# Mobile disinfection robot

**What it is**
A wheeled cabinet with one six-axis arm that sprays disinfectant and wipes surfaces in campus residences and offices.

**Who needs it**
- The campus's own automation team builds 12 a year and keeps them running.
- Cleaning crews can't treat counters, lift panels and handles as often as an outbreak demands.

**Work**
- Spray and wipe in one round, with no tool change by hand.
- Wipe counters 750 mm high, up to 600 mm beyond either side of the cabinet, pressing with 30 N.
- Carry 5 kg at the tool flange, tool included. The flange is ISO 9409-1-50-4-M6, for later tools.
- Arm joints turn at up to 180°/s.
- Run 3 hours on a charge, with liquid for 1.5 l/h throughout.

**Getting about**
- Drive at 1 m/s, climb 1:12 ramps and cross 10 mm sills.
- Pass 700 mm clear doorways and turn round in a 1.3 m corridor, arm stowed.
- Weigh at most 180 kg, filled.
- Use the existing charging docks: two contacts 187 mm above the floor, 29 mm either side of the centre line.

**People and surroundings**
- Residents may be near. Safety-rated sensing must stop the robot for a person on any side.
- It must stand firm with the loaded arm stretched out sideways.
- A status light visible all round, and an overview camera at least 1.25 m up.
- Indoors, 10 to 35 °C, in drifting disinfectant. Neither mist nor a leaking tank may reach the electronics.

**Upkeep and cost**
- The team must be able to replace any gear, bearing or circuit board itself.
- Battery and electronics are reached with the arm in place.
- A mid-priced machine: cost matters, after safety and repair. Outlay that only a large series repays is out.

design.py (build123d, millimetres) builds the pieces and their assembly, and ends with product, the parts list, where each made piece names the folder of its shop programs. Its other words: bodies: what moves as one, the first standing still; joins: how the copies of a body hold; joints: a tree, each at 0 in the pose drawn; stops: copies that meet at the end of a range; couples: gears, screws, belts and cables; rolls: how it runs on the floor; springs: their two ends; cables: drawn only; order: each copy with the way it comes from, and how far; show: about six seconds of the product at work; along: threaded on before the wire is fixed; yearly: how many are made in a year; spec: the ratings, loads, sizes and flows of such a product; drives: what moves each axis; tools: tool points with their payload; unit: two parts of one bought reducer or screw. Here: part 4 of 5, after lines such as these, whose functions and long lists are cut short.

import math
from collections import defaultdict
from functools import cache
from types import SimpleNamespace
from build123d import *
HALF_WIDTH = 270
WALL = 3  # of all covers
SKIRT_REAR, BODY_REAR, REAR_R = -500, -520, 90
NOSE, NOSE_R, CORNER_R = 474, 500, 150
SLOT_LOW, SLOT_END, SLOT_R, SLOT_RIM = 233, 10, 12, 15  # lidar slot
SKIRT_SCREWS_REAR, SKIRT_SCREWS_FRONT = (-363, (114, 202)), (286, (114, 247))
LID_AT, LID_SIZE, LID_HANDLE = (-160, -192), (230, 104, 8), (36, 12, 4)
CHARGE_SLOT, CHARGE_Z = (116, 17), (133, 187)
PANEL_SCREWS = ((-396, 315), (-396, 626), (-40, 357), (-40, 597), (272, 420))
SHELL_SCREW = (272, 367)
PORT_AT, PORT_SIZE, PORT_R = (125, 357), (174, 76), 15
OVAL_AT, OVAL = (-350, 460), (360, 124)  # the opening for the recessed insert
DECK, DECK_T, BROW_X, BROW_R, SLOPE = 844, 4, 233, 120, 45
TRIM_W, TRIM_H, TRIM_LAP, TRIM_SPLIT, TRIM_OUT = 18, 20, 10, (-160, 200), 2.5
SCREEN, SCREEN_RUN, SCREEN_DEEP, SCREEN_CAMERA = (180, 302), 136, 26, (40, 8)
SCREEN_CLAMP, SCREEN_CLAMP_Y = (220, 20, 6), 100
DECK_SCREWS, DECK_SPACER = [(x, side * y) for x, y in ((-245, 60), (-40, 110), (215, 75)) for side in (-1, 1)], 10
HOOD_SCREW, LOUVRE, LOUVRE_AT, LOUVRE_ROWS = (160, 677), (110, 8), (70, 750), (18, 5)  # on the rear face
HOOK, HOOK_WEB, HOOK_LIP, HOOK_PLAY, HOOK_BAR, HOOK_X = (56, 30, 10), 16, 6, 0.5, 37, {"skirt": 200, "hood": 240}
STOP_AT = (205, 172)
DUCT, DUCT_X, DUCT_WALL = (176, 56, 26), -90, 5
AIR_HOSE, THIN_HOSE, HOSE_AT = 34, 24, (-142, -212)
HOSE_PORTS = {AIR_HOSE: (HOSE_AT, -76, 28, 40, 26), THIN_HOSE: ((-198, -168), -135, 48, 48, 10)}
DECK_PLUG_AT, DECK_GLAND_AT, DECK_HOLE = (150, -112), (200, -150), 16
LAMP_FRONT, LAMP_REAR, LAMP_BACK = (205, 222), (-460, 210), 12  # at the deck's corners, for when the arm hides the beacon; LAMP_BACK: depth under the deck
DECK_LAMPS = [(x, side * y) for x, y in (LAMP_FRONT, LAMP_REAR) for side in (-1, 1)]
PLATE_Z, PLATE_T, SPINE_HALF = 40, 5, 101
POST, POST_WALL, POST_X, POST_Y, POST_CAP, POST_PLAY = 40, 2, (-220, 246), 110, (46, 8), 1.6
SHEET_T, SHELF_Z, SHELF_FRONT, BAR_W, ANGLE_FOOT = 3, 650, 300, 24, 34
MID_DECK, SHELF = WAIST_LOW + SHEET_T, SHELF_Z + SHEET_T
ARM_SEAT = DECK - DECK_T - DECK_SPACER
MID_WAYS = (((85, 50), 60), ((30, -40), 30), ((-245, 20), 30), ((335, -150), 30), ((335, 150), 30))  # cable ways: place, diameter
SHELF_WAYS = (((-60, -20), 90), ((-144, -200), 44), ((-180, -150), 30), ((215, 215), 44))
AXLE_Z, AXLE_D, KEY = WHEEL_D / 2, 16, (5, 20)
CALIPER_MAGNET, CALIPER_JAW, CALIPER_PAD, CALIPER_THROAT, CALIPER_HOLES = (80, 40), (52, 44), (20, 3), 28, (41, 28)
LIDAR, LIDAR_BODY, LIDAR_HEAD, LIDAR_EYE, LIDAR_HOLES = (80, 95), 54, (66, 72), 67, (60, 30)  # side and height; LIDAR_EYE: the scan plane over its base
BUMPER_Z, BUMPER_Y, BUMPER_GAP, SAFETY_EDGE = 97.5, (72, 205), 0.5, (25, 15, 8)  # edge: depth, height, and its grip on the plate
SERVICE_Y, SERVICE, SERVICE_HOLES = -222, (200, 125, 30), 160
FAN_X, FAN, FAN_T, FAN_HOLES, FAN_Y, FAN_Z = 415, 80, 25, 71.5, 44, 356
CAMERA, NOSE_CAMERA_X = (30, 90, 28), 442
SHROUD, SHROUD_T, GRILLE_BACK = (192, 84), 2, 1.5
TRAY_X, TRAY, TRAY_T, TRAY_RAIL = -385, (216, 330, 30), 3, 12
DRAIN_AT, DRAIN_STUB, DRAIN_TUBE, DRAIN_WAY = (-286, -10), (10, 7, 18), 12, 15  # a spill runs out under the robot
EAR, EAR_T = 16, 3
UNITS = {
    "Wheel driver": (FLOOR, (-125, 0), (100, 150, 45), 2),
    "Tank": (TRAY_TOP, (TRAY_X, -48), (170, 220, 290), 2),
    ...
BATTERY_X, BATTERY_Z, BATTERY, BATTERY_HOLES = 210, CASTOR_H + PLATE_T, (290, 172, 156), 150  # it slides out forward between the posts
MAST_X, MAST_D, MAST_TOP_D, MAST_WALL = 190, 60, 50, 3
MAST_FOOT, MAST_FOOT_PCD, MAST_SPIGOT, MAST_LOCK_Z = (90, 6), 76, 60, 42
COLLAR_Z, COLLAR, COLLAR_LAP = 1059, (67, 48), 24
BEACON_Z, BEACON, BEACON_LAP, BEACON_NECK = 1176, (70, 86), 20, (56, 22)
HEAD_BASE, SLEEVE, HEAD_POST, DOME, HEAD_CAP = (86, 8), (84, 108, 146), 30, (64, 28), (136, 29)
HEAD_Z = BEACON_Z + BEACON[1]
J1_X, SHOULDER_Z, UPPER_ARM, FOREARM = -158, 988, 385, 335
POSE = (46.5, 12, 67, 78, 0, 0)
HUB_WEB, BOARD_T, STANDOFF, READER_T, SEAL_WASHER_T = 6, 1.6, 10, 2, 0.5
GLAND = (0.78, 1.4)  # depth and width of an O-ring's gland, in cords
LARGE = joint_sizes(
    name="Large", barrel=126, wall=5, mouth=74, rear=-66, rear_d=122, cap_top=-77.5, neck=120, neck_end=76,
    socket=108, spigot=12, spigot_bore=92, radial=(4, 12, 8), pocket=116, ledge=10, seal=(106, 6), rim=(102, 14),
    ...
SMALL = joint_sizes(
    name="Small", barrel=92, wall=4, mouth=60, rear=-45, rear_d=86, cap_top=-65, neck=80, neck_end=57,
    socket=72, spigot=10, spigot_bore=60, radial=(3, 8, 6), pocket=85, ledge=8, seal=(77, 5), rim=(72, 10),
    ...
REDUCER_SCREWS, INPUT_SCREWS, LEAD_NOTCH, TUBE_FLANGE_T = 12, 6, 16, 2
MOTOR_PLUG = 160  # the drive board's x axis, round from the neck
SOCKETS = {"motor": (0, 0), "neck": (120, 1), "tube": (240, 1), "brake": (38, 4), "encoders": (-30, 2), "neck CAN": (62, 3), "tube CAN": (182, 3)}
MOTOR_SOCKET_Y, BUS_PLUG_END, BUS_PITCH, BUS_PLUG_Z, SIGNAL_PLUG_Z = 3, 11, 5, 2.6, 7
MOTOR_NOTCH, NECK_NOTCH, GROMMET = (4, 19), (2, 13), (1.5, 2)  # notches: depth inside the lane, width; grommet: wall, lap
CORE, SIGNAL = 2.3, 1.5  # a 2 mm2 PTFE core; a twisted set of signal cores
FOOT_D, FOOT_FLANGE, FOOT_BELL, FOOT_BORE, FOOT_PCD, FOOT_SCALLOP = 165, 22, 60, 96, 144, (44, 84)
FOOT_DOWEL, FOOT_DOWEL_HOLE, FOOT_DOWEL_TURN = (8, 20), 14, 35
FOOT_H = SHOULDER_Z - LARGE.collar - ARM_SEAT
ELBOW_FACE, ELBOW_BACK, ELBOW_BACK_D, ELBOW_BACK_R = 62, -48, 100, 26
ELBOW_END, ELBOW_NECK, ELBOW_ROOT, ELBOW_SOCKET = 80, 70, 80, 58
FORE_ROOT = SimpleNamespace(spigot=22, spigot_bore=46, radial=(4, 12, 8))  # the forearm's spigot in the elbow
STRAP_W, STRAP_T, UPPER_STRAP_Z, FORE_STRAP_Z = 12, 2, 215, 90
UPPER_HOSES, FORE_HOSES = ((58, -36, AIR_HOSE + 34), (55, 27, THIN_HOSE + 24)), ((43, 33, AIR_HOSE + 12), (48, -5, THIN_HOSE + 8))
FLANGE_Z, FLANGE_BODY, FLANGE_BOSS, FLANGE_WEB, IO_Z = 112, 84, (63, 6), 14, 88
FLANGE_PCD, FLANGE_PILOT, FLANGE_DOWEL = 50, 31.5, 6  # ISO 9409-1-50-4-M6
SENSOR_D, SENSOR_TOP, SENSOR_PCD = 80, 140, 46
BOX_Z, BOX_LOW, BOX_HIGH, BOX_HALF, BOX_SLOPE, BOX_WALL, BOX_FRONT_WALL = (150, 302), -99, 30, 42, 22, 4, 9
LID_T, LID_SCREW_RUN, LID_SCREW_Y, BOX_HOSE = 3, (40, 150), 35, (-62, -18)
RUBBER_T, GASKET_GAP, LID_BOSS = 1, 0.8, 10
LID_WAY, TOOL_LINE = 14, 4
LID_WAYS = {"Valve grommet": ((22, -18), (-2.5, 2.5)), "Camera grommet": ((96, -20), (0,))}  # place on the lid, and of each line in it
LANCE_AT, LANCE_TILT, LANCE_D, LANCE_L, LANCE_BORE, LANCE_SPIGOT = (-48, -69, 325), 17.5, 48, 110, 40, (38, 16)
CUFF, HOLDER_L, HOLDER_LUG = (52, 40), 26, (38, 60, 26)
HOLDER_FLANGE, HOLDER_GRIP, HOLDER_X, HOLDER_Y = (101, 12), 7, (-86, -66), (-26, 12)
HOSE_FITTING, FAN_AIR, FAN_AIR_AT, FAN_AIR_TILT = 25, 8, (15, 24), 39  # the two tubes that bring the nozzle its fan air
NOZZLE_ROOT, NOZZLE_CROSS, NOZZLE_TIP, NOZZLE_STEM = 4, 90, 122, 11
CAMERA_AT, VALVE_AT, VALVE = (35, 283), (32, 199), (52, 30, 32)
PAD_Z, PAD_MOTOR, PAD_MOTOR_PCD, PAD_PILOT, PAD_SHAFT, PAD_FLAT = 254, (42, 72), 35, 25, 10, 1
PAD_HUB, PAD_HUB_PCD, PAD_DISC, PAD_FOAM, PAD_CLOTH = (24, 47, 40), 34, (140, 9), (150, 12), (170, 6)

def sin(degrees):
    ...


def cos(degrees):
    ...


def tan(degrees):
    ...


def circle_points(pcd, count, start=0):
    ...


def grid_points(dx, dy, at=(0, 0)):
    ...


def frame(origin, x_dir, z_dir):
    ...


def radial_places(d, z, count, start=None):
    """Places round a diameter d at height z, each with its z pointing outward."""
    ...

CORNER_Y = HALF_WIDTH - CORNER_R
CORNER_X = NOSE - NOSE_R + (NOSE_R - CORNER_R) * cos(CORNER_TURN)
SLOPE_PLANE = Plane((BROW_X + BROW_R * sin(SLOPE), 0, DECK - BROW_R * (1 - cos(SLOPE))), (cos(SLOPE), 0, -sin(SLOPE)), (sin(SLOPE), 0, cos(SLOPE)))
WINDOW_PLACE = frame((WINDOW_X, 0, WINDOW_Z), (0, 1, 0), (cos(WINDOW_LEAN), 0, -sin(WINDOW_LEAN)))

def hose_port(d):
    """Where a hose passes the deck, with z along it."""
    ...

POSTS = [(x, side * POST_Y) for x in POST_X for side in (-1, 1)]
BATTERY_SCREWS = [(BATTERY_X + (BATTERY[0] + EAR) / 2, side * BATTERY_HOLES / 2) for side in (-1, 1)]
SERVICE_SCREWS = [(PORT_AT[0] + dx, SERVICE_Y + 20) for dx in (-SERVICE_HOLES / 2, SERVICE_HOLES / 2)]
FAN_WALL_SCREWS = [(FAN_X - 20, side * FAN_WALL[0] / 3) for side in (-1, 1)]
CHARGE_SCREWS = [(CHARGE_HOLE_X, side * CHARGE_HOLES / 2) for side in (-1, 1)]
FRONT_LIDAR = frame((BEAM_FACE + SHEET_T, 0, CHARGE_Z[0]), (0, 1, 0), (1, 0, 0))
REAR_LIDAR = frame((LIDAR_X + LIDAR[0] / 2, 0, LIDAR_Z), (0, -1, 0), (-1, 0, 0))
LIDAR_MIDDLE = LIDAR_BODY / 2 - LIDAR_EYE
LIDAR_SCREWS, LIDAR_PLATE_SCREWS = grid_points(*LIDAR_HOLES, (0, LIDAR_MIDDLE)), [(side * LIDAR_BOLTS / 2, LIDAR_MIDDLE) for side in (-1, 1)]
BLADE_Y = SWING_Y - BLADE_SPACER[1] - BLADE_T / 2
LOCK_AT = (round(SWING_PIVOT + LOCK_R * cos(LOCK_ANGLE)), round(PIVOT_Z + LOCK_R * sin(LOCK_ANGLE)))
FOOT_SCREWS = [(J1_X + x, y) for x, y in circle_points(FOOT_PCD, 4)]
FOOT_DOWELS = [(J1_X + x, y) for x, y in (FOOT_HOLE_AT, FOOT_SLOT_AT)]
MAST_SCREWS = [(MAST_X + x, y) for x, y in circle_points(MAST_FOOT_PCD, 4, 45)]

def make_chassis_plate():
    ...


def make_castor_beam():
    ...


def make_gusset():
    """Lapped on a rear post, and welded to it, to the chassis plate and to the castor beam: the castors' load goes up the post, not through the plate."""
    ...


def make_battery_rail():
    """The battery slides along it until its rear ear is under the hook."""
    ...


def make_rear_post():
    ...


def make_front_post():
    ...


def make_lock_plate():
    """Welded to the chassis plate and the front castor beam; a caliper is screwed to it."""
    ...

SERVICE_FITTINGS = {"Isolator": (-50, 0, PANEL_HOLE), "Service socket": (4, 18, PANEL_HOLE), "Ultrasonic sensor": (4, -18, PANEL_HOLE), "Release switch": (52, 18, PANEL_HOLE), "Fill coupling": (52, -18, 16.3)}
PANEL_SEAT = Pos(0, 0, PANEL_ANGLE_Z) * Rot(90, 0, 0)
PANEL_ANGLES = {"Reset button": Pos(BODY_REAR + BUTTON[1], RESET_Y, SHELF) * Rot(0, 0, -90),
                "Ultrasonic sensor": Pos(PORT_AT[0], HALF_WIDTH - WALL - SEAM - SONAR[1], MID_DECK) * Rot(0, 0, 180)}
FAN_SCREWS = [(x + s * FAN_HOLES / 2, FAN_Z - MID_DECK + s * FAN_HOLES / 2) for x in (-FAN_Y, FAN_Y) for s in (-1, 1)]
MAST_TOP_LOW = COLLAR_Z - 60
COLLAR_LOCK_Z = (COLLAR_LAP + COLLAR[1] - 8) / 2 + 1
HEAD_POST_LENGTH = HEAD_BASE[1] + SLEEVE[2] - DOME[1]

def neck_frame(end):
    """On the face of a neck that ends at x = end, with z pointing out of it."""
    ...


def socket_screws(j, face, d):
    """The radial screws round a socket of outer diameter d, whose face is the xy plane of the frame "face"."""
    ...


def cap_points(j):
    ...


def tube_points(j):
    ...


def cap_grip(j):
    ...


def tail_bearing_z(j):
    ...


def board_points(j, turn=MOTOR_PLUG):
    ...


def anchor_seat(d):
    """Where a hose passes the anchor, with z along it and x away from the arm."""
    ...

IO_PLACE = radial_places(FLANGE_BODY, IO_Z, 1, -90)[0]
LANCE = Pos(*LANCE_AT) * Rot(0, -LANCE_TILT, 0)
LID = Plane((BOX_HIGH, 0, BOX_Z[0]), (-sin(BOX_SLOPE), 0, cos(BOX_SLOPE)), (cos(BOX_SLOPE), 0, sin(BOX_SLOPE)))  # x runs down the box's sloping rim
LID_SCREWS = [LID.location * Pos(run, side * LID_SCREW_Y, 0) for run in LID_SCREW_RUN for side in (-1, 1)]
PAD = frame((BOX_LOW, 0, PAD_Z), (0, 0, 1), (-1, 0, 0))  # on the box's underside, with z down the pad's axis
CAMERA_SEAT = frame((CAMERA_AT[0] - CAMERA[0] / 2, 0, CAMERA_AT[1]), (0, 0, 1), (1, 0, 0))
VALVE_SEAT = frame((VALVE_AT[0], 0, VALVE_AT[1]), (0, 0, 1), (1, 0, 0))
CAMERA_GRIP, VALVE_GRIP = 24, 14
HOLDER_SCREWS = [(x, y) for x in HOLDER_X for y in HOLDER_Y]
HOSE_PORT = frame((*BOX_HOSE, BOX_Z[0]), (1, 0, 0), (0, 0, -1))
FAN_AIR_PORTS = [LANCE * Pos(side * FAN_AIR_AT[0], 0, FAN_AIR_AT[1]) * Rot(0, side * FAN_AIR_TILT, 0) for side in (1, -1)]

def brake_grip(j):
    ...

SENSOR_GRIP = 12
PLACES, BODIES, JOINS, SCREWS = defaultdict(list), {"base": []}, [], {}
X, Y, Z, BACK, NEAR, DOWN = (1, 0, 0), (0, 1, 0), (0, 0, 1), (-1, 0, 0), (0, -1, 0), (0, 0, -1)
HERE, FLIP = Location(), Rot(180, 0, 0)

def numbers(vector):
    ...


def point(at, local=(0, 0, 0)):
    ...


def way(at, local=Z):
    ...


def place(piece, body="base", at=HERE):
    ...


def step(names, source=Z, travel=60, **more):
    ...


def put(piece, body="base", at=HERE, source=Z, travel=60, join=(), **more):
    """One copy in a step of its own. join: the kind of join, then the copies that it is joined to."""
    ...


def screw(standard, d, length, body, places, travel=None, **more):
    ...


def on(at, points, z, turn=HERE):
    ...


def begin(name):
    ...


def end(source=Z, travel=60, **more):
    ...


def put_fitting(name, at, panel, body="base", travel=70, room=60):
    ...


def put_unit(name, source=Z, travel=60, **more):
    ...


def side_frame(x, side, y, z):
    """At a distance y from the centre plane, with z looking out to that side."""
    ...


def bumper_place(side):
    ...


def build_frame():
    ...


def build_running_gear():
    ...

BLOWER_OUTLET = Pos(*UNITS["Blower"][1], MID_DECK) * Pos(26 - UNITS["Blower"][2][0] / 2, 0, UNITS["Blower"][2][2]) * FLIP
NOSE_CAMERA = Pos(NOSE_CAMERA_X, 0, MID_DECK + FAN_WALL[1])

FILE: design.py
def build_equipment():
    put("Battery", at=Pos(BATTERY_X, 0, BATTERY_Z), source=X, travel=400)
    screw("ISO4762", 5, 8, "base", on(HERE, BATTERY_SCREWS, BATTERY_Z + EAR_T), 200)
    put("Charging contacts", source=X, travel=120)
    screw("ISO4762", 5, 12, "base", on(HERE, CHARGE_SCREWS, BATTERY_Z + 6), 200)
    put("Lidar", at=REAR_LIDAR, source=BACK, travel=170)
    screw("ISO4762", 3, 12, "base", on(REAR_LIDAR, LIDAR_SCREWS, -PLATE_T, FLIP))
    begin("front lidar")
    put("Lidar", at=FRONT_LIDAR)
    put("Lidar plate", at=FRONT_LIDAR, source=BACK, travel=20)
    screw("ISO10642", 3, 8, "base", on(FRONT_LIDAR, LIDAR_SCREWS, -SHEET_T, FLIP))
    end(X, 120)
    screw("ISO4762", 5, 10, "base", on(FRONT_LIDAR, LIDAR_PLATE_SCREWS, 0), 100)
    for k, side in enumerate(SIDES, 1):
        put("Safety edge", at=bumper_place(side), source=(cos(25), side * sin(25), 0), travel=30, join=("clamp", f"Bumper plate-{k}"))
    for name, at in PANEL_ANGLES.items():
        put_fitting(name, at * PANEL_SEAT, SHEET_T, room=45)
    put("Drip tray", at=Pos(TRAY_X, 0, MID_DECK), path=[[0, 0, DRAIN_STUB[2] + 3], [-260, 0, 0]])
    put_unit("Tank", BACK, 260)
    put_unit("Pump", BACK, 260)
    put_unit("Blower", path=[[0, 0, 90], [0, -200, 0]])
    put("Hose cuff", at=BLOWER_OUTLET, travel=30, join=("glue", "Blower-1"))
    put_unit("Inertial sensor", NEAR, 300)
    plate = Pos(PORT_AT[0], SERVICE_Y, MID_DECK)
    begin("service plate")
    put("Service plate", at=plate)
    for name, (x, z, _) in SERVICE_FITTINGS.items():
        put_fitting(name, plate * Pos(x, 0, PORT_AT[1] + z - MID_DECK) * Rot(90, 0, 0), SHEET_T)
    end(NEAR, 110)
    screw("ISO4762", 3, 6, "base", on(HERE, SERVICE_SCREWS, MID_DECK + SHEET_T))
    wall = Pos(FAN_X, 0, MID_DECK) * Rot(0, 0, 90)
    begin("fan wall")
    put("Fan wall", at=wall)
    put("Nose camera", at=NOSE_CAMERA)
    screw("ISO4762", 4, 10, "base", on(NOSE_CAMERA, [(0, 0)], -SHEET_T, FLIP))
    end(X)
    screw("ISO4762", 3, 6, "base", on(HERE, FAN_WALL_SCREWS, MID_DECK + SHEET_T))
    for x in (-FAN_Y, FAN_Y):
        put("Fan", at=wall * Pos(x, 0, FAN_Z - MID_DECK) * Rot(90, 0, 0), source=X)
    put("Fan shroud", at=Pos(0, 0, FAN_Z), source=X)
    screw("ISO4762", 3, 30, "base", [wall * Pos(x, -FAN_T - SHROUD_T, z) * Rot(90, 0, 0) for x, z in FAN_SCREWS])
    put("Droplet filter", at=Pos(0, 0, FAN_Z), source=X, join=("press", "Fan shroud-1"))
    for name, (floor, *_) in UNITS.items():
        if floor == SHELF:
            put_unit(name, Z, 170)
    arm_plate = put("Arm plate", at=Pos(0, 0, ARM_SEAT))
    for at in on(HERE, FOOT_DOWELS, ARM_SEAT - FOOT_DOWEL[1] + 8):
        put("Foot dowel", at=at, travel=20, join=("press", arm_plate))
    screw("ISO7380", 8, 25, "base", on(HERE, POSTS, ARM_SEAT))
    step([place("Cover standoff", at=at) for at in on(HERE, DECK_SCREWS, ARM_SEAT)], Z, 20)
    put("Mast foot", at=Pos(MAST_X, 0, ARM_SEAT))
    screw("ISO7380", 5, 16, "base", on(HERE, MAST_SCREWS, ARM_SEAT + MAST_FOOT[1]))


def cover_screws(points):
    screw("ISO7380", 5, 8, "base", [side_frame(x, side, HALF_WIDTH, z) for side in SIDES for x, z in points])

def put_hooks(name, foot, cover):
    for side in SIDES:
        at = frame((HOOK_X[name] - (BAR_W + HOOK_WEB) / 2 - HOOK_PLAY, side * (HALF_WIDTH - WALL), foot + HOOK_BAR), (side, 0, 0), (0, -side, 0))
        put("Cover hook", at=at, source=way(at), travel=20, join=("glue", cover))


def build_top():
    """The top cover with its trim and the nose. It stays on the frame; all other covers come off without touching arm or mast."""
    begin("top")
    cover, screen = put("Top cover"), SLOPE_PLANE.location * Pos(SCREEN_RUN, 0, 0)
    middle = Pos(sum(TRIM_SPLIT) / 2, 0, DECK)
    for name, turn in zip(SIDES.values(), (0, 180)):
        put(f"Rear trim {name}", source=DOWN, join=("glue", cover))
        put("Side trim", at=middle * Rot(0, 0, turn), source=DOWN, join=("glue", cover))
    trims = [put(f"Front trim {name}", source=DOWN, join=("glue", cover)) for name in SIDES.values()]
    put("Screen", at=screen, source=way(screen))
    for y in (-SCREEN_CLAMP_Y, SCREEN_CLAMP_Y):
        put("Screen clamp", at=screen * Pos(0, y, 0), source=way(screen, DOWN))
    screw("ISO4762", 4, 12, "base", on(screen, grid_points(2 * SCREEN[0] / 3, 2 * SCREEN_CLAMP_Y), -SCREEN_DEEP - SCREEN_CLAMP[2], FLIP))
    near = put("Hood nose near", source=DOWN, join=("glue", trims[0]))
    far = put("Hood nose far", source=DOWN, join=("glue", trims[1], near))
    put("Front window", at=WINDOW_PLACE, source=way(WINDOW_PLACE), join=("glue", near, far))
    step([place("Stop button", at=Pos(*STOP_AT, DECK)), place("Stop button head", at=Pos(*STOP_AT, DECK))], Z, 70)
    put("Stop button nut", at=Pos(*STOP_AT, DECK - DECK_T), source=DOWN)
    put_fitting("Deck plug", Pos(*DECK_PLUG_AT, DECK) * Rot(0, 0, 8), DECK_T)
    put_fitting("Deck gland", Pos(*DECK_GLAND_AT, DECK), DECK_T)
    for at in DECK_LAMPS:
        put_fitting("Deck lamp", Pos(*at, DECK), DECK_T)
    for name, x in (("Foot seal", J1_X), ("Mast seal", MAST_X)):
        put(name, at=Pos(x, 0, DECK - DECK_T - RUBBER_T), source=DOWN, join=("glue", cover))
    duct = put("Hose duct", join=("glue", cover))
    for d, (*_, boss, _) in HOSE_PORTS.items():
        put(f"Hose sleeve {d}", at=hose_port(d) * Pos(0, 0, boss), source=way(hose_port(d)), travel=20, join=("glue", duct))
    put("Duct gland", at=Pos(DUCT_X + DUCT[0] / 2, HOSE_AT[1], DECK + 10) * Rot(0, 90, 0), source=X, travel=30, join=("glue", duct))
    end(Z, 480)
    screw("ISO7380", 4, 10, "base", on(HERE, DECK_SCREWS, DECK))


def build_covers():
    begin("hood")
    put_hooks("hood", SHELF_Z, put("Hood"))
    end(BACK, 830)
    screw("ISO7380", 5, 8, "base", [frame((BODY_REAR, side * HOOD_SCREW[0], HOOD_SCREW[1]), Y, BACK) for side in SIDES])
    begin("front shell")
    put("Vent grille", source=BACK, join=("glue", put("Front shell")))
    end(path=[[0, 0, -30], [240, 0, 0]])
    cover_screws([SHELL_SCREW])
    begin("waist")
    corner = put("Insert corner", at=Pos(0, 0, OVAL_AT[1]))
    corners = [corner, put("Insert corner", at=Pos(0, 0, OVAL_AT[1]) * FLIP, source=Y, join=("glue", corner))]
    for (side, name), corner in zip(SIDES.items(), corners):
        insert = put(f"Insert {name}", source=X, join=("glue", corner))
        put(f"Side panel {name}", at=Pos(0, side * (HALF_WIDTH - WALL / 2) - WALL / 2, 0), source=(0, side, 0), join=("glue", insert, corner))
    for band in ("Grey band", "White band"):
        put(band, source=BACK, travel=130, join=("glue", *corners))
    end(BACK, 830)
    cover_screws(PANEL_SCREWS)
    begin("skirt")
    skirt = put("Skirt")
    floor = put("Slot floor", join=("glue", skirt), travel=80)
    put("Hatch", source=Y, travel=10, join=("glue", skirt))
    put("Slot lid", at=Pos(*LID_AT, SLOT_LOW), join=("glue", floor))
    put_hooks("skirt", PLATE_Z, skirt)
    end(BACK, 780)
    cover_screws([(SKIRT_SCREWS_REAR[0], z) for z in SKIRT_SCREWS_REAR[1]])
    begin("front skirt")
    skirt = put("Front skirt")
    for name in SIDES.values():
        put(f"Scoop {name}", join=("glue", skirt))
    end(X, 280)
    cover_screws([(SKIRT_SCREWS_FRONT[0], z) for z in SKIRT_SCREWS_FRONT[1]])


def build_mast():
    foot, head = Pos(MAST_X, 0, ARM_SEAT), Pos(MAST_X, 0, HEAD_Z)
    tube = put("Mast tube", at=foot * Pos(0, 0, MAST_FOOT[1]), travel=80)
    screw("ISO10642", 4, 10, "base", [foot * at for at in radial_places(MAST_D, MAST_LOCK_Z, 4, 90)[:2]])
    put("Mast collar", at=Pos(MAST_X, 0, COLLAR_Z), join=("glue", tube))
    top = put("Mast top tube", at=Pos(MAST_X, 0, MAST_TOP_LOW), travel=130)
    screw("ISO4026", 5, 8, "base", [Pos(MAST_X, 0, COLLAR_Z) * radial_places(MAST_TOP_D + 16, COLLAR_LOCK_Z, 1, 135)[0]])
    beacon = put("Beacon", at=Pos(MAST_X, 0, BEACON_Z), join=("glue", top))
    base = put("Head base", at=head, join=("glue", beacon))
    post = put("Head post", at=head, join=("glue", base))
    roof = head * Pos(0, 0, HEAD_BASE[1] + SLEEVE[2])
    dome = put("Dome camera", at=roof, join=("glue", post))
    sleeve = put("Head sleeve", at=head * Pos(0, 0, HEAD_BASE[1]), travel=170, join=("glue", base))
    put("Head cap", at=roof, join=("glue", sleeve, dome))


SIDES = {-1: "near", 1: "far"}
LINKS = ["base", "shoulder", "upper arm", "forearm", "wrist 1", "wrist 2", "tool"]
SHOULDER = Pos(J1_X, 0, SHOULDER_Z) * Rot(0, 0, POSE[0])
UPPER = SHOULDER * Pos(0, -LARGE.offset, 0) * Rot(0, -POSE[1], 0)
FORE = UPPER * Pos(0, LARGE.collar + ELBOW_FACE, UPPER_ARM) * Rot(0, -POSE[2], 0)
WRIST_1 = FORE * Pos(0, -SMALL.offset, FOREARM) * Rot(0, -POSE[3], 0)
WRIST_2 = WRIST_1 * Pos(0, 0, SMALL.offset) * Rot(0, 0, POSE[4])
TOOL = WRIST_2 * frame((0, 0, 0), DOWN, X) * Rot(0, 0, POSE[5])
ELBOW = FORE * frame((0, 0, 0), Z, NEAR)
# Each joint: its size, its housing's place and body, its output's turn from the housing and body, and the sense of its angle
JOINTS = [SimpleNamespace(name=f"J{k}", size=j, at=at, body=LINKS[held], out=at * Rot(0, 0, turn), out_body=LINKS[driven], axis=way(at, (0, 0, sense)), rotor=f"J{k} rotor")
          for k, (j, at, held, turn, driven, sense) in enumerate([
              (LARGE, SHOULDER * frame((0, 0, 0), NEAR, DOWN), 1, POSE[0], 0, -1),
              (LARGE, UPPER * frame((0, 0, 0), Z, Y), 2, POSE[1], 1, -1),
              (LARGE, UPPER * frame((0, 0, UPPER_ARM), DOWN, Y), 2, -POSE[2], 3, -1),
              (SMALL, FORE * frame((0, 0, FOREARM), DOWN, NEAR), 3, POSE[3], 4, 1),
              (SMALL, WRIST_1 * frame((0, 0, 0), Y, Z), 4, POSE[4] + 90, 5, 1),
              (SMALL, WRIST_2 * frame((0, 0, 0), DOWN, X), 5, POSE[5], 6, 1)], 1)]


def board_place(joint):
    """On the side of the drive board that looks toward the cap, with z toward the motor."""
    return joint.at * Pos(0, 0, joint.size.board_z - BOARD_T) * Rot(0, 0, MOTOR_PLUG)


def build_joint(joint):
    """Opens the joint's group and builds it on the bench, all but its cap; the caller ends the group."""
    j, at, body, out, rotor, n = joint.size, joint.at, joint.body, joint.out, joint.rotor, joint.size.name
    ahead, behind = way(at), way(at, DOWN)
    bearing = lambda kind, z, *bodies: [place(f"{n} {kind} bearing {ring}", on_body, at * Pos(0, 0, z)) for ring, on_body in zip(("inner", "outer"), bodies)]
    begin(joint.name)
    housing = put(f"{n} housing", body, at)
    begin(f"{joint.name} motor")
    case = put(f"{n} motor case", body, at)
    joint.stator = place(f"{n} stator", body, at)
    step([joint.stator, place(f"{n} windings", body, at)], ahead, 90)
    JOINS.append([joint.stator, case, "glue"])
    end(ahead, 110)
    begin(f"{joint.name} gear")
    shaft = put(f"{n} rotor shaft", rotor, at)
    joint.magnets = put(f"{n} rotor", rotor, at, behind, 70, ("glue", shaft))
    rings = bearing("rotor", j.floor_low, rotor, body)  # pressed on the loose shaft; the reducer locates the shaft, so the outer ring floats in the case
    step(rings, behind, 50)
    JOINS.append([rings[0], shaft, "press"])
    joint.output, joint.input = place(f"{n} reducer output", joint.out_body, out), place(f"{n} reducer input", rotor, at)
    step([place(f"{n} reducer housing", body, at), joint.output, joint.input], ahead, 20)
    screw("ISO4762", 3, 8, rotor, on(at, circle_points(j.in_pcd, INPUT_SCREWS), j.input - 4, FLIP))
    end(ahead, 130)
    screw("ISO4762", *j.flange_screw, body, on(at, circle_points(j.flange_pcd, REDUCER_SCREWS, 15), j.seat + j.flange[1]))
    put(f"{n} lip seal", body, at, ahead, 20, ("press", housing))
    put(f"{n} hub", joint.out_body, out, ahead, 30)
    screw("ISO4762", *j.out_screw, joint.out_body, on(out, circle_points(j.out_pcd, REDUCER_SCREWS), j.collar))
    put(f"{n} cable tube", joint.out_body, out, ahead, 150)
    screw("ISO4762", 3, 6, joint.out_body, on(out, tube_points(j), j.collar + TUBE_FLANGE_T))
    step(bearing("tail", tail_bearing_z(j), joint.out_body, rotor), behind, 70)
    step([place(f"{n} brake", body, at), place(f"{n} brake disc", rotor, at)], behind, 70)
    screw("ISO4762", *j.brake_screw, body, on(at, circle_points(j.brake_pcd, 3), j.floor_low - brake_grip(j), FLIP))
    put(f"{n} output encoder ring", joint.out_body, at, behind, 40)
    put(f"{n} motor encoder ring", rotor, at, behind, 40)
    put(f"{n} encoder reader", body, at, behind, 40)
    step([place("Board standoff", body, seat) for seat in on(at, board_points(j), j.brake_low - READER_T, FLIP)], behind, 40)
    begin(f"{joint.name} board")
    board = put(f"{n} drive board", body, board_place(joint))
    put(f"{n} board grommet", body, board_place(joint), behind, 10, ("snap", board))
    end(behind, 30)
    screw("ISO4762", 3, 6, body, on(at, board_points(j), j.board_z - BOARD_T, FLIP))


def close_joint(joint):
    """Once the arm stands and its leads are plugged in."""
    j, at, body, n, behind = joint.size, joint.at, joint.body, joint.size.name, way(joint.at, DOWN)
    put(f"{n} cap ring", body, at * Pos(0, 0, j.rear + 4 - GLAND[1] * j.cord / 2), behind, 30)
    joint.cap = put("Lamp cap" if joint is JOINTS[-1] else f"{n} cap", body, at, behind, 30)
    step([place(f"{n} sealing washer", body, seat) for seat in on(at, cap_points(j), j.cap_top + j.cap_sink, FLIP)], behind, 10)
    screw("ISO4762", *j.cap_screw, body, on(at, cap_points(j), j.rear - cap_grip(j), FLIP))


def lock(j, face, d, body, length=None):
    screw("ISO10642", j.radial[0], length or j.radial[1], body, socket_screws(j, face, d))


def lock_neck(joint):
    lock(joint.size, joint.at * neck_frame(joint.size.neck_end), joint.size.neck, joint.body)


UPPER_STRAP = UPPER * Pos(0, 0, UPPER_STRAP_Z)
HOSE_TIE = UPPER * frame((16, -125, 179), (-8, 7, -1.6), (7, 8, 0))  # round both hoses, with z along them
TIED_HOSE = ((AIR_HOSE + THIN_HOSE) / 2 + 1, 0, THIN_HOSE)


def build_arm():
    j1, j2, j3, j4, j5, j6 = JOINTS
    foot = Pos(J1_X, 0, ARM_SEAT)
    put("Foot", at=foot)
    screw("ISO4762", 8, 35, "base", on(HERE, FOOT_SCREWS, ARM_SEAT + FOOT_FLANGE))
    build_joint(j1)
    end(Z, 40)
    lock(LARGE, foot * Pos(0, 0, FOOT_H), LARGE.barrel - 4, "base")
    build_joint(j2)
    end(way(j2.at, DOWN), 40)
    lock_neck(j1)
    upper = put("Upper arm tube", "upper arm", UPPER * Pos(0, 0, LARGE.neck_end), way(UPPER), 40)
    lock_neck(j2)
    build_joint(j3)
    end(way(UPPER), 40)
    lock_neck(j3)
    put("Elbow", "forearm", ELBOW, way(j3.at), 40)
    lock(LARGE, ELBOW * Pos(0, 0, ELBOW_FACE), LARGE.neck, "forearm")
    fore = put("Forearm tube", "forearm", FORE * Pos(0, 0, ELBOW_END) * Rot(0, 0, 90), way(FORE), 40)
    lock(FORE_ROOT, ELBOW * neck_frame(ELBOW_END), ELBOW_NECK, "forearm")
    for joint in (j4, j5, j6):
        build_joint(joint)
        end(way(joint.at, BACK), 40)
        lock_neck(joint)
    for joint in JOINTS:
        close_joint(joint)
    put("Light ring", "wrist 2", j6.at, way(j6.at, DOWN), 20, ("glue", j6.cap))
    put("Hose anchor", "upper arm", UPPER_STRAP, way(UPPER, X), 40, ("glue", upper))
    put("Upper arm strap", "upper arm", UPPER_STRAP, join=("tie", upper), in_place="tied")
    put("Forearm strap", "forearm", FORE * Pos(0, 0, FORE_STRAP_Z), join=("tie", fore), in_place="tied")


def build_tool():
    ahead, pad, lance = way(TOOL), TOOL * PAD, TOOL * LANCE
    flange = put("Tool flange", "tool", TOOL, ahead, 30)
    lock(SMALL, TOOL * Pos(0, 0, SMALL.collar) * FLIP, FLANGE_BODY, "tool", 12)
    put("Tool socket", "tool", TOOL * IO_PLACE, way(TOOL * IO_PLACE), 20)
    put("Flange dowel", "tool", on(TOOL, circle_points(FLANGE_PCD, 1, 45), FLANGE_Z - 10)[0], ahead, 20, ("press", flange))
    put("Force sensor", "tool", TOOL, ahead, 30)
    screw("ISO4762", 6, 22, "tool", on(TOOL, circle_points(FLANGE_PCD, 4), FLANGE_Z + SENSOR_GRIP))
    put("Tool box", "tool", TOOL, ahead, 30)
    screw("ISO4762", 5, 20, "tool", on(TOOL, circle_points(SENSOR_PCD, 4, 45), BOX_Z[0] + BOX_WALL))
    put_fitting("Hose fitting", TOOL * HOSE_PORT, BOX_WALL, "tool", 16)
    step([place("Pad motor", "tool", pad), place("Pad shaft", "pad", pad)], way(pad, DOWN), 160)
    screw("ISO10642", 3, 8, "tool", on(pad, circle_points(PAD_MOTOR_PCD, 4, 45), 0))
    begin("pad")
    put("Pad hub", "pad", pad)
    z = PAD_HUB[2] + 2
    under = put("Pad disc", "pad", pad * Pos(0, 0, z), way(pad))
    screw("ISO10642", 3, 14, "pad", on(pad, circle_points(PAD_HUB_PCD, 3), z + PAD_DISC[1]))
    under = put("Pad foam", "pad", pad * Pos(0, 0, z + PAD_DISC[1]), way(pad), join=("glue", under))
    put("Pad cloth", "pad", pad * Pos(0, 0, z + PAD_DISC[1] + PAD_FOAM[1]), way(pad), join=("glue", under))
    end(way(pad), 40)
    screw("ISO4026", 4, 8, "pad", [pad * radial_places(PAD_SHAFT - 2 * PAD_FLAT + 16, 10, 1, 0)[0]])
    rim = TOOL * LID.location
    put("Lid gasket", "tool", rim * Pos(0, 0, -GASKET_GAP), way(rim), 30)
    begin("tool lid")
    lid = put("Tool lid", "tool", TOOL)
    for name, (at, _) in LID_WAYS.items():
        put(name, "tool", rim * Pos(*at, LID_T), way(rim), 8, ("snap", lid))
    put("Wrist camera", "tool", TOOL * CAMERA_SEAT, way(TOOL, X), 30)
    step([place("Valve coil", "tool", TOOL * VALVE_SEAT), place("Valve body", "tool", TOOL * VALVE_SEAT * Pos(0, 0, VALVE[0]))], way(TOOL, X), 30)
    for seat, grip in ((CAMERA_SEAT, CAMERA_GRIP), (VALVE_SEAT, VALVE_GRIP)):
        screw("ISO4762", 4, grip + 6, "tool", [TOOL * seat * Pos(0, 0, -grip) * FLIP])
    end(way(rim), 30)
    screw("TAPPING", 2.9, 13, "tool", [TOOL * at * Pos(0, 0, LID_T) for at in LID_SCREWS])
    begin("lance")
    holder = put("Lance holder", "tool", TOOL)
    tube = put("Lance", "tool", lance, way(lance, DOWN), 70, ("glue", holder))
    put("Hose cuff", "tool", lance * Pos(0, 0, -LANCE_L), way(lance, DOWN), 30, ("glue", tube))
    put("Nozzle", "tool", lance, way(lance), 40, ("glue", holder))
    end(way(TOOL, NEAR), 80)
    screw("TAPPING", 3.9, 16, "tool", on(TOOL, HOLDER_SCREWS, BOX_Z[1] + HOLDER_GRIP), 40)


build_frame()
build_running_gear()
build_equipment()
build_top()
build_mast()
build_arm()
build_tool()
build_covers()


# ======== Cables and hoses
# 48 V, 30 Ah: battery (its own protection board, 60 A fuse) -> isolator -> fuse block: 20 A for the arm, 20 A for the wheels, 15 A for the converter.
#   The first two go through their own poles of the contactor pair, to the arm controller (14 A, held to 28 A peak) and the wheel driver (2 x 5 A, 12 A peak).
#   The charging contacts feed the battery's charge port (10 A), which lets no current back to them.
# 48 V and CAN: arm controller -> drive board J1 -> J2 ... J6, in 2 mm2 cores with plugs for 15 A, 30 A peak. Each board feeds its own motor (15 A, 22 A peak
#   in the large joints; 4 A, 7 A peak in the small), its 24 V brake by a pulsed output, and the reader of both its encoders (3.3 V).
#   At 180 degrees a second a large motor's back EMF is 35 V peak between lines; with its rated 140 N m it then takes 14 A from the bus.
# 12 V, 0.3 A and CAN: drive board J6 -> tool socket and force sensor.
# 48 V: wheel driver -> each wheel motor, with its brake and encoder in the same cable. Each 24 V brake output also frees that side's lock caliper.
# 24 V, 20 A (16 A used): converter -> computer, router, safety controller, fans, brake release and, through the contactors' third poles, the output module.
#   The computer feeds and reads screen, both lidars, nose camera, inertial sensor, service socket, dome camera, beacon with the deck lamps and, through the deck plug, the wrist camera.
#   The output module, on the computer's bus, switches pump, blower, pad motor and spray valve, each fused, and reads the tank's level.
# Emergency stop, latched: the stop button's two opening contacts, and the key switch's two -> safety controller -> safe stop of wheel driver and arm controller,
#   and after 0.8 s both contactor coils. Arm, wheels, pad, pump and blower lose power, the valve shuts, and all brakes close at standstill. The computer stays on.
#   The reset button works only while the contactors' mirror contacts are shut; whoever presses it stands in the rear lidar's field, so nothing moves until they leave.
# Protective stop, self-clearing: the two safe outputs of each lidar, and both safety edges -> safety controller -> safe stop of wheel driver and arm controller,
#   and the output module's enable. The motors brake, the arm stays powered and is watched at standstill, and the round goes on 2 s after the field has cleared.
#   The contactors drop only if a drive fails to report standstill within 0.8 s.
# Fields: the front lidar scans 133 above the floor, 51 degrees to each side; the rear one 255 above it, over 270 degrees. The base drives at 1 m/s only nose first,
#   and backs and turns at 0.3 m/s. Nose camera and the two ultrasonic sensors on the flanks ask for the same stop, but are not safety-rated: so the tool
#   moves at up to 1 m/s only within the rear lidar's field, and elsewhere at 0.25 m/s with its force limited. The arm reaches out only while brakes and locks are shut.
# Brake release, from its own battery: the key switch springs back to the middle, and breaks the stop circuit while it is held either way. Held left, it frees
#   both wheels' brakes. Held right, it feeds the arm's boards with 24 V, too little for them to drive; they open their brakes and short their motors,
#   so that the arm can be pushed aside and sinks slowly.
# Liquid: fill coupling -> tank -> pump -> thin hose -> spray valve -> nozzle; tray -> drain tube -> floor. Air: blower -> thick hose -> lance -> nozzle.

CABLES = []


def cable(d, finish, *stations):
    """Stations are (body, place, point, direction), the last two in that place's coordinates; without a direction it follows its neighbours."""
    points = [Vector(point(at, local)) for _, at, local, *_ in stations]
    ways = [way(s[1], s[3]) if len(s) > 3 else (points[k + 1] - points[k]).normalized() + (points[k] - points[k - 1]).normalized() for k, s in enumerate(stations)]
    CABLES.append({"d": d, "finish": finish, "through": [[s[0], numbers(p), numbers(Vector(w).normalized())] for s, p, w in zip(stations, points, ways)]})


def bent(d, body, at, corners):
    """Stations along straight runs with bends of over three diameters' radius."""
    corners = [Vector(c) for k, c in enumerate(corners) if k == 0 or c != corners[k - 1]]
    legs = [(b - a).normalized() for a, b in zip(corners, corners[1:])]
    stations = [(body, at, corners[0], legs[0])]
    for corner, before, after in zip(corners[1:], legs, legs[1:]):
        back = 3.2 * d * tan(before.get_angle(after) / 2)
        stations += [(body, at, corner - before * back, before), (body, at, corner + after * back, after)]
    return stations + [(body, at, corners[-1], legs[-1])]


def run(d, finish, *corners, last="base"):
    """A cable in the cabinet."""
    *stations, (_, *tip) = bent(d, "base", HERE, corners)
    cable(d, finish, *stations, (last, *tip))


def top(name, dx=0, dy=0):
    floor, (x, y), size, _ = UNITS[name]
    return (x + dx, y + dy, floor + size[2])


def over(a, b, z):
    """The corners of a run that goes from a to height z, across, and on to b."""
    return [a, (*a[:2], z), (*b[:2], z), b]


def through_shelf(below, low, slot, high, above):
    """From a point under the shelf, by one of twelve slots of its cable way, to a point over it."""
    (x, y), d = SHELF_WAYS[0]
    gate = (x + 0.36 * d * cos(30 * slot), y + 0.36 * d * sin(30 * slot))
    return [below, (*below[:2], low), (*gate, low), (*gate, high), (*above[:2], high), above]


def through_front(below, low, slot, high, above):
    """The same by one of six slots of the shelf's front cable way."""
    (x, y), d = SHELF_WAYS[3]
    gate = (x + 0.3 * d * cos(60 * slot), y + 0.3 * d * sin(60 * slot))
    across = [(below[0], gate[1], low)] * (below[1] < POST_Y)  # ahead of the front posts
    return [below, (*below[:2], low), *across, *over((*gate, low), above, high)]


def lay_cabinet():
    power, signal, safety, water = "red rubber", "grey rubber", "yellow rubber", "clear"
    battery_top, port_z = BATTERY_Z + BATTERY[2], PORT_AT[1]
    isolator, socket, sonar, release, filler = [(PORT_AT[0] + x, SERVICE_Y + SHEET_T + 40, port_z + z) for x, z, _ in SERVICE_FITTINGS.values()]
    tank = lambda dy: (TRAY_X + UNITS["Tank"][2][0] / 2, UNITS["Tank"][1][1] + dy, top("Tank")[2] - 25)  # its ports lie high on its front
    behind = lambda p, reach=45, dx=0: [(p[0] + dx, *p[1:]), (p[0] + dx, p[1] + reach, p[2])]
    run(10, power, *[(isolator[0] + 5, MID_WAYS[0][0][1], z) for z in (battery_top, port_z)], behind(isolator, 45, 5)[0])
    run(10, power, behind(isolator, 45, -5)[0], *through_shelf(behind(isolator, 45, -5)[1], 610, 3, 795, top("Fuse block", -25, 0)))
    run(8, power, *over(top("Fuse block", 5, -15), top("Contactor pair", -20, 10), 770))
    run(6, power, *over(top("Fuse block", 35, 10), top("Converter", -60, 10), 740))
    run(8, power, *over(top("Contactor pair", -40, -15), top("Arm controller", 40, 75), 790))
    drop = MID_WAYS[1][0]
    run(8, power, *through_shelf((drop[0], drop[1] + 5, 170), 580, 2, 770, top("Contactor pair", 30, 10))[::-1], (*top("Wheel driver", 30, -35)[:2], 170), top("Wheel driver", 30, -35))
    run(4, signal, *through_shelf((drop[0], drop[1] - 7, 190), 565, 11, 745, top("Computer", -80, 50))[::-1], (*top("Wheel driver", 0, -47)[:2], 190), top("Wheel driver", 0, -47))
    for side, name in SIDES.items():
        run(6, "orange rubber", *over(top("Wheel driver", 30, side * 62), (0, side * 62, AXLE_Z + 30), 215), last=f"{name} swing arm")
        magnet = (LOCK_AT[0], side * (BLADE_Y - CALIPER_MAGNET[1] * 0.8), LOCK_AT[1] + CALIPER_MAGNET[0] / 2)
        lock = over(magnet, top("Wheel driver", -10, side * 66), 205)
        run(4, power, *lock[:2], (0, *lock[1][1:]), *lock[2:])
    run(6, power, (NOSE - 38, 0, CHARGE_Z[1] + 10), (BATTERY_X + BATTERY[0] / 2, 0, CHARGE_Z[1] + 10))
    for dx, name, dy, z in ((-30, "Computer", 50, 800), (50, "Safety controller", 15, 752), (-70, "Router", 25, 805), (0, "Contactor pair", 22, 765), (-50, "Brake release", 25, 750)):
        run(5, power, *over(top("Converter", dx, 35), top(name, 20, dy), z))
    run(5, power, *over(top("Contactor pair", 15, -20), top("Output module", 10, 20), 750))
    run(4, power, *over(top("Brake release", 0, -20), top("Arm controller", -10, 75), 755))
    run(4, power, *through_shelf((drop[0] - 8, drop[1] - 2, 205), 548, 4.6, 735, top("Brake release", 35, -20))[::-1], (*top("Wheel driver", -25, -47)[:2], 205), top("Wheel driver", -25, -47))
    lead = through_shelf(behind(release, 25, -4)[1], 560, 3.6, 764, top("Brake release", 35, 5))
    run(4, safety, behind(release, 25, -4)[0], *lead[:-2], (POST_X[0], POST_Y + 40, lead[-2][2]), *lead[-2:])  # round the rear post
    run(4, safety, behind(release, 25, 4)[0], *through_shelf(behind(release, 25, 4)[1], 640, 0, 812, top("Safety controller", -50, 10)))
    run(4, signal, sonar, *through_shelf(behind(sonar, 65)[1], 622, 10.5, 755, top("Safety controller", -50, -5)))
    far_sonar, reset = [[tuple(point(PANEL_ANGLES[name] * PANEL_SEAT, (0, 0, -SHEET_T - reach))) for reach in (40, 65)] for name in ("Ultrasonic sensor", "Reset button")]
    run(4, signal, far_sonar[0], *through_front(far_sonar[1], 590, 3.5, 755, top("Safety controller", 5, 35)))
    run(4, safety, reset[0], *over(reset[1], top("Safety controller", -50, -20), 786))
    run(4, safety, *over(top("Safety controller", -50, 25), top("Arm controller", 40, 30), 808))
    run(4, safety, *through_shelf((drop[0] + 8, drop[1] - 2, 180), 596, 1.2, 779, top("Safety controller", -35, 35))[::-1], (*top("Wheel driver", 20, -47)[:2], 180), top("Wheel driver", 20, -47))
    for dy, end_point, slot, low in ((20, top("Pump", -10, 0), 4, 540), (-10, top("Blower", 20, 0), 8, 555)):
        run(5, power, *through_shelf((*end_point[:2], end_point[2] - (20 if slot == 8 else 5)), low, slot, 760, top("Output module", -40, dy)))
    run(4, signal, *through_shelf(tank(70), tank(70)[2], 5.2, 742, top("Output module", -25, 25)))
    run(4, signal, *over(top("Computer", 10, 55), top("Output module", 0, -25), 730))
    run(4, signal, *over(top("Computer", 50, 55), top("Safety controller", 5, -35), 760))
    run(4, safety, *over(top("Safety controller", -15, -35), top("Output module", 35, 5), 755))
    for side in (-1, 1):
        lead = [(FAN_X + FAN_T / 2, side * (FAN_Y + FAN / 2 + dy), FAN_Z + 25) for dy in (0, 20)]
        run(4, signal, lead[0], *through_shelf(lead[1], 500 + 5 * side, 0.4 * side, 752, top("Converter", 40 + 6 * side, -35)))
    link = over(top("Computer", -80, -50), top("Router", 30, -25), 745)
    run(5, signal, *link[:2], (HOSE_AT[0], HOSE_AT[1] - 25, link[1][2]), *link[2:])
    run(5, signal, *over(top("Router", -20, 25), top("Arm controller", -30, -75), 775))
    run(4, signal, *through_shelf(top("Inertial sensor"), 520, 10, 738, top("Computer", -60, 50)))
    run(5, signal, behind(socket)[0], *through_shelf(behind(socket)[1], 635, 9, 750, top("Computer", -40, 50)))
    (x, y), (front_x, front_y) = MID_WAYS[2][0], MID_WAYS[4][0]
    for dy, finish, slot, terminal in ((-3, signal, 6.5, top("Computer", -20, 50)), (3, safety, 5.8, top("Safety controller", -20, 10))):  # the rear lidar's leads rise in its blind sector
        plug = tuple(point(REAR_LIDAR, (-dy - 4, LIDAR_MIDDLE, 0)))
        run(4, finish, plug, (plug[0] + 30, *plug[1:]), *through_shelf((x, y + dy, plug[2]), 628 + dy, slot, 792 + dy, terminal))
    lead = lambda z: [tuple(point(FRONT_LIDAR, (LIDAR[0] / 2 + out, up, z))) for out, up in ((0, LIDAR_MIDDLE), (23, LIDAR_MIDDLE), (23, 27))]
    run(4, signal, *lead(18), *through_front((front_x - 4, front_y - 4, lead(18)[-1][2]), 570, 4.5, 766, top("Computer", 90, 35)))
    run(4, safety, *lead(26), *through_front((front_x + 4, front_y - 4, lead(26)[-1][2]), 585, 5.5, 747, top("Safety controller", 50, 35)))
    for side, gate, low, slot, dx in ((-1, MID_WAYS[3][0], 620, 1.5, 20), (1, (front_x, front_y + 5), 610, 0.5, 35)):
        reach = CORNER_R - WALL - BUMPER_GAP - SAFETY_EDGE[0] / 2
        edge = (CORNER_X + reach * cos(30), side * (CORNER_Y + reach * sin(30)), BUMPER_Z + SAFETY_EDGE[1] / 2)
        run(4, safety, edge, (*edge[:2], 160), *through_front((*gate, 160), low, slot, low + 163, top("Safety controller", dx, 35)))
    eye = tuple(point(NOSE_CAMERA, (-CAMERA[2] / 2, 0, CAMERA[0] / 2)))
    run(4, signal, eye, *through_front((eye[0] - 60, *eye[1:]), eye[2], 2.5, 790, top("Computer", 90, 20)))
    screen = point(SLOPE_PLANE.location, (SCREEN_RUN - 20, -50, -SCREEN_DEEP))
    run(5, signal, top("Computer", 80, 50), (*top("Computer", 80, 50)[:2], 745), (190, -50, 745), (300, -50, 700), (screen[0] - 25, -50, screen[2] - 25), tuple(screen))
    run(5, safety, *over((*STOP_AT, DECK - DECK_T - 43), top("Safety controller", 50, -15), 756))
    run(4, safety, *over(top("Safety controller", -35, -35), top("Contactor pair", 40, -15), 775))
    for at, dx in ((DECK_PLUG_AT, 40), (DECK_GLAND_AT, 60)):
        run(6, signal, *over((*at, DECK - DECK_T - 8), top("Computer", dx - 40, -50), 770))
    run(5, signal, *over(top("Computer", 65, 20), (MAST_X, 0, HEAD_Z + HEAD_POST_LENGTH), 785))  # dome camera
    (front, wide), (rear, half), lamp_z = LAMP_FRONT, LAMP_REAR, DECK - DECK_T - LAMP_BACK
    run(4, signal, *over((front + 4, -wide, lamp_z), top("Computer", 75, -57), 790))  # to the first deck lamp, and on from one to the next
    for side in (-1, 1):  # outside the air hose
        run(4, signal, (front - 4, side * wide, lamp_z), (front - 4, side * wide, lamp_z - 18), (HOSE_AT[0], side * 246, lamp_z - 18),
            (rear, side * (half + 4), lamp_z - 18), (rear, side * (half + 4), lamp_z))
    run(4, signal, *over((rear, 4 - half, lamp_z), (rear, half - 4, lamp_z), lamp_z - 18))
    run(6, signal, *through_shelf((SHELF_WAYS[2][0][0] + 6, SHELF_WAYS[2][0][1], 630), 590, 8.5, 748, top("Output module", -30, -25)))  # pad motor and valve, through the thin hose
    run(8, water, filler, behind(filler, 110)[1], (*behind(filler, 110)[1][:2], tank(0)[2]), tank(-21))
    run(6, water, tank(90), (-275, *tank(90)[1:]), (-275, tank(90)[1], 470), (-275, 95, 470), (*top("Pump", 45, -20)[:2], 470), top("Pump", 45, -20))
    thin = SHELF_WAYS[2][0]
    run(6, water, top("Pump", 45, 20), (*top("Pump", 45, 20)[:2], 530), (-260, 135, 530), (-260, thin[1], 530), (thin[0] - 4, thin[1], 530), (thin[0] - 4, thin[1], 630))
    run(DRAIN_TUBE, water, (*DRAIN_AT, MID_DECK - DRAIN_STUB[2]), (*DRAIN_AT, PLATE_Z - 5))


BUS = ((CORE, "red rubber", 1), (CORE, "black rubber", -1), (SIGNAL, "blue rubber", 0))  # plus, minus and CAN lie loose side by side, so that they take the twist
WIRE_Z, BUS_REACH = {CORE: -9.5, SIGNAL: -12}, 9  # the height at which they cross a board, and how far behind its plug a core turns


def turned(angle, *local):
    return tuple(point(Rot(0, 0, angle), local))


def into_socket(j, name, side=0):
    """The last corners of a lead, in the board's coordinates. Bus plugs lie along the rim, and signal plugs stand upright."""
    angle, radius = SOCKETS[name][0], j.sockets[SOCKETS[name][1]]
    if side:
        return [turned(angle, radius + side * BUS_PITCH / 2, BUS_PLUG_END + reach, -BUS_PLUG_Z) for reach in (BUS_REACH + 1.3 * side, -BUS_PLUG_END)]
    return [turned(angle, radius, 0, z) for z in (WIRE_Z[SIGNAL], -SIGNAL_PLUG_Z)]


def board_by_tube(joint, d, side):
    """A line of the bus from a joint's board out through its cable tube."""
    j, board = joint.size, board_place(joint)
    angle = SOCKETS["tube"][0]
    middle = (-1.3 * side, 0) if side else (0, -2.4)
    loop = [turned(angle, middle[0], BUS_PLUG_END + BUS_REACH + 1.3 * side, WIRE_Z[d])] if side else []
    corners = [turned(angle, *middle, z) for z in (STANDOFF, WIRE_Z[d])] + loop + into_socket(j, "tube" if side else "tube CAN", side)
    return bent(d, joint.body, board, corners[::-1]) + [(joint.out_body, board, turned(angle, *middle, j.seat - j.board_z), Z)]


def board_by_neck(joint, d, side):
    """A line of the bus from a joint's board through the notch in its rim, along the motor case and out through the neck."""
    j, y, neck = joint.size, 2.4 * side, BOARD_T - joint.size.board_z
    wide = j.case / 2 + 3
    along = [(j.neck_end - 3, neck), (wide, neck), (wide, neck + j.floor_low - 2), (j.lane, neck + j.brake_low), (j.lane, WIRE_Z[d] - 1.3 * side)]
    corners = [turned(-MOTOR_PLUG, x, y, z) for x, z in along] + into_socket(j, "neck" if side else "neck CAN", side)
    return bent(d, joint.body, board_place(joint), corners[::-1])

def backward(stations):
    return [(body, at, local, tuple(-v for v in heading)) for body, at, local, heading in reversed(stations)]


def lay_arm():
    j1, j2, j3, j4, j5, j6 = JOINTS
    for d, finish, side in BUS:
        tube, neck = (lambda joint: board_by_tube(joint, d, side)), (lambda joint: board_by_neck(joint, d, side))
        rise = bent(d, "base", HERE, over(top("Arm controller", 40, -75 + 4 * side), (J1_X, 3 * side, ARM_SEAT), 775))
        elbow = [("forearm", FORE, (3 * side, 0, 45), Z)]
        for stations in (rise + backward(tube(j1)), neck(j1) + backward(tube(j2)), neck(j2) + backward(neck(j3)), tube(j3) + elbow + backward(neck(j4)),
                         tube(j4) + backward(neck(j5)), tube(j5) + backward(neck(j6))):
            cable(d, finish, *stations)
    socket = [("tool", TOOL, (0, -18, IO_Z), NEAR), ("tool", TOOL, (0, 8 - FLANGE_BODY / 2, IO_Z), NEAR)]
    cable(SIGNAL, "blue rubber", *board_by_tube(j6, SIGNAL, 0), *socket)
    cable(2.5, "grey rubber", ("tool", TOOL, (4, 8 - FLANGE_BODY / 2, IO_Z), Y), ("tool", TOOL, (4, -16, IO_Z), Y), ("tool", TOOL, (4, -3, FLANGE_Z - 8), Z), ("tool", TOOL, (6, -3, FLANGE_Z + 10), (0.3, 0, 1)))  # force sensor
    for joint in JOINTS:
        j, board, lift = joint.size, board_place(joint), BOARD_T - joint.size.board_z
        coil, plug = j.stack_low - j.winding / 2 + lift, -1.3 * j.lead
        motor = [(x, MOTOR_SOCKET_Y, z) for x, z in ((j.lane - 3.4 * j.lead, coil), (j.lane, coil), (j.lane, plug), (j.sockets[0], plug))]
        cable(j.lead, "red rubber", *bent(j.lead, joint.body, board, motor))
        for finish, name, side in (("black rubber", "brake", 1), ("grey rubber", "encoders", -1)):
            gate = (j.lane - MOTOR_NOTCH[0] + 1, MOTOR_SOCKET_Y + side * (MOTOR_NOTCH[1] / 2 - 2.5))
            cable(SIGNAL, finish, *bent(SIGNAL, joint.body, board, [(*gate, BOARD_T + STANDOFF), (*gate, WIRE_Z[SIGNAL]), *into_socket(j, name)]))


def lay_hoses():
    """The two corrugated hoses bend to twice their diameter. From deck to anchor the thick one has 700 and the thin one 745; J1's half turn takes 670 and 715."""
    grey, black = "#41464b rubber", "black rubber"
    lance = TOOL * LANCE
    air, thin = hose_port(AIR_HOSE), hose_port(THIN_HOSE)
    rise = lambda k: [("base", HERE, (*SHELF_WAYS[k][0], z), Z) for z in (SHELF_Z - 20, DECK - 50)]
    anchor = lambda d: [("upper arm", UPPER_STRAP * anchor_seat(d), (0, 0, z), Z) for z in (-8, 8)]
    cable(AIR_HOSE, grey, ("base", BLOWER_OUTLET, (0, 0, 2 - CUFF[1]), DOWN), *rise(1), ("base", air, (0, 0, 0), Z), ("base", air, (0, 0, sum(HOSE_PORTS[AIR_HOSE][3:])), Z),
          ("shoulder", SHOULDER, (-169, -230, -32)), ("shoulder", SHOULDER, (-189, -389, 17)), ("upper arm", UPPER, (-134, -283, 124)), ("upper arm", UPPER, (-51, -257, 166)),
          ("upper arm", HOSE_TIE, (0, 0, 0), Z), *anchor(AIR_HOSE),
          ("upper arm", UPPER, (44, 154, 292)), ("forearm", FORE, (-32, 58, -40)), ("forearm", FORE, (28, 63, 21)), ("forearm", FORE, (*FORE_HOSES[0][:2], FORE_STRAP_Z), (0, -0.5, 0.9)),
          ("forearm", FORE, (58, -28, 190)), ("forearm", FORE, (24, -140, 258)), ("wrist 1", WRIST_1, (40, -89, 31)), ("tool", lance, (0, 0, -LANCE_L - CUFF[1] + 2), Z))
    cable(THIN_HOSE, grey, *rise(2), ("base", thin, (0, 0, 0), Z), ("base", thin, (0, 0, sum(HOSE_PORTS[THIN_HOSE][3:])), Z),
          ("shoulder", SHOULDER, (-234, -111, -50)), ("shoulder", SHOULDER, (-234, -274, 53)), ("upper arm", UPPER, (-164, -185, 146)), ("upper arm", UPPER, (-82, -182, 174)),
          ("upper arm", HOSE_TIE, (*TIED_HOSE[:2], 0), Z), ("upper arm", UPPER, (58, -24, 168)), *anchor(THIN_HOSE), ("upper arm", UPPER, (17, 160, 267)), ("forearm", FORE, (-6, 102, -68)), ("forearm", FORE, (62, 66, -1)),
          ("forearm", FORE, (*FORE_HOSES[1][:2], FORE_STRAP_Z), (-0.1, -0.3, 0.9)), ("forearm", FORE, (30, -71, 185)), ("forearm", FORE, (-24, -162, 272)), ("wrist 2", WRIST_2, (23, -72, -31)),
          ("tool", TOOL, (-29, -53, 58)), ("tool", TOOL * HOSE_PORT, (0, 0, 18), DOWN), ("tool", TOOL * HOSE_PORT, (0, 0, 4), DOWN))
    turn = [(x + (d / 2 + 3) * cos(a), (d / 2 + 3) * sin(a), a) for x, d, angles in ((0, AIR_HOSE, (90, 180, 270)), (TIED_HOSE[0], THIN_HOSE, (-90, 0, 90))) for a in angles]
    cable(5, black, *[("upper arm", HOSE_TIE, (x, y, k - 6), (-sin(a), cos(a), 0)) for k, (x, y, a) in enumerate(2 * turn)])  # a tie, twice round both hoses
    valve, lid = TOOL * VALVE_SEAT * Pos(0, 0, VALVE[0] + 28), TOOL * LID.location
    mouth = lambda dx, dy: [("tool", TOOL, (BOX_HOSE[0] + dx, BOX_HOSE[1] + dy, BOX_Z[0] + z), Z) for z in (-4, 8)]
    through_lid = lambda name, k: [("tool", lid * Pos(*LID_WAYS[name][0]), (LID_WAYS[name][1][k], 0, z), Z) for z in (-6, 7)]
    cable(TOOL_LINE, "grey rubber", *mouth(6, -2), *through_lid("Valve grommet", 0), ("tool", valve, (-38, -4, -24)), ("tool", valve, (-19, 0, 0), X))  # liquid to the valve
    coil = [("tool", TOOL * VALVE_SEAT, (-12, -VALVE[1] / 2 - 13, 22), (0.37, 0, 0.93)), ("tool", TOOL * VALVE_SEAT, (-7, -VALVE[1] / 2, 34.5), Y)]
    cable(TOOL_LINE, black, *mouth(2, -6), *through_lid("Valve grommet", 1), *coil)  # valve's coil
    cable(TOOL_LINE, black, *mouth(-5, 0), ("tool", TOOL * PAD, (-PAD_MOTOR[0] / 2 + 1.5, 0, 8 - BOX_WALL - PAD_MOTOR[1]), X))  # pad motor
    cable(TOOL_LINE, black, *mouth(0, 6), *through_lid("Camera grommet", 0), ("tool", TOOL * CAMERA_SEAT, (-CAMERA[2] / 2, -30, 10), (0.7, 0, 0.7)))  # camera
    cable(TOOL_LINE, "#55585c rubber", ("tool", valve, (15, 0, 0), X), ("tool", valve, (46, -14, -16)), ("tool", TOOL, (CAMERA_AT[0] + 12, -44, CAMERA_AT[1] - 26)), ("tool", lance, (36, 8, -30)),
          ("tool", lance, (34, 12, 14)), ("tool", lance, (12, 32, 66)), ("tool", lance, (0, 16, NOZZLE_CROSS), NEAR))  # liquid from the valve to the nozzle
    for side, port in zip((1, -1), FAN_AIR_PORTS):
        cable(FAN_AIR, black, ("tool", TOOL * port, (0, 0, 1), Z), ("tool", TOOL * port, (0, 0, 12), Z), ("tool", lance, (side * 30, 0, 58), Z), ("tool", lance, (side * 19, 0, NOZZLE_CROSS - 3), (-side * 0.7, 0, 1)))
    plug = Pos(*DECK_PLUG_AT, DECK) * Rot(0, 0, 8)
    cable(8, black, ("base", HERE, (DUCT_X + DUCT[0] / 2 + 20, HOSE_AT[1], DECK + 10), X), ("base", HERE, (61, -165, DECK + 18), (1, 3, 0)), ("base", plug, (-46, 0, 11), X))
    cable(10, black, ("base", HERE, (*DECK_GLAND_AT, DECK + 14), Z), ("base", HERE, (MAST_X - 8, -85, 1000)), ("base", HERE, (MAST_X - 27, -34, 1150)),
          ("base", HERE, (MAST_X - 32, -30, HEAD_Z - 40), Z), ("base", HERE, (MAST_X - 27, -25, HEAD_Z - 10), (0.4, 0.4, 1)))  # beacon
    cable(5, black, ("upper arm", UPPER, (91, -10, UPPER_STRAP_Z), (0.5, 0, 1)), ("upper arm", UPPER, (128, -10, 226), (1, 0, -0.4)), ("upper arm", UPPER, (140, -10, 186), (-0.4, 0, -1)),
          ("upper arm", UPPER, (100, -10, 162), (-1, 0, 0.2)), ("upper arm", UPPER, (90, -10, 196), (0.2, 0, 1)))  # spare loop of the tool's wire, which joins it under the strap
    cable(3, black, *[("upper arm", UPPER, (96 + 11 * cos(a), a / 90 - 22, 183 + 11 * sin(a)), (-sin(a), 0, cos(a))) for a in range(90, 451, 90)])  # the curl at its foot


lay_cabinet()
lay_arm()
lay_hoses()


def copies(name, piece):
    return [at * piece for at in PLACES[name]]


if __name__ == "__main__":
    assembly = Compound(children=[
        *copies("Chassis plate", make_chassis_plate()),  # Chassis plate
        *copies("Castor beam", make_castor_beam()),  # Castor beam
        *copies("Rear post", make_rear_post()),  # Rear post
        *copies("Front post", make_front_post()),  # Front post
        *copies("Battery rail", make_battery_rail()),  # Battery rail
        *copies("Gusset", make_gusset()),  # Gusset
        *copies("Lock plate", make_lock_plate()),  # Lock plate
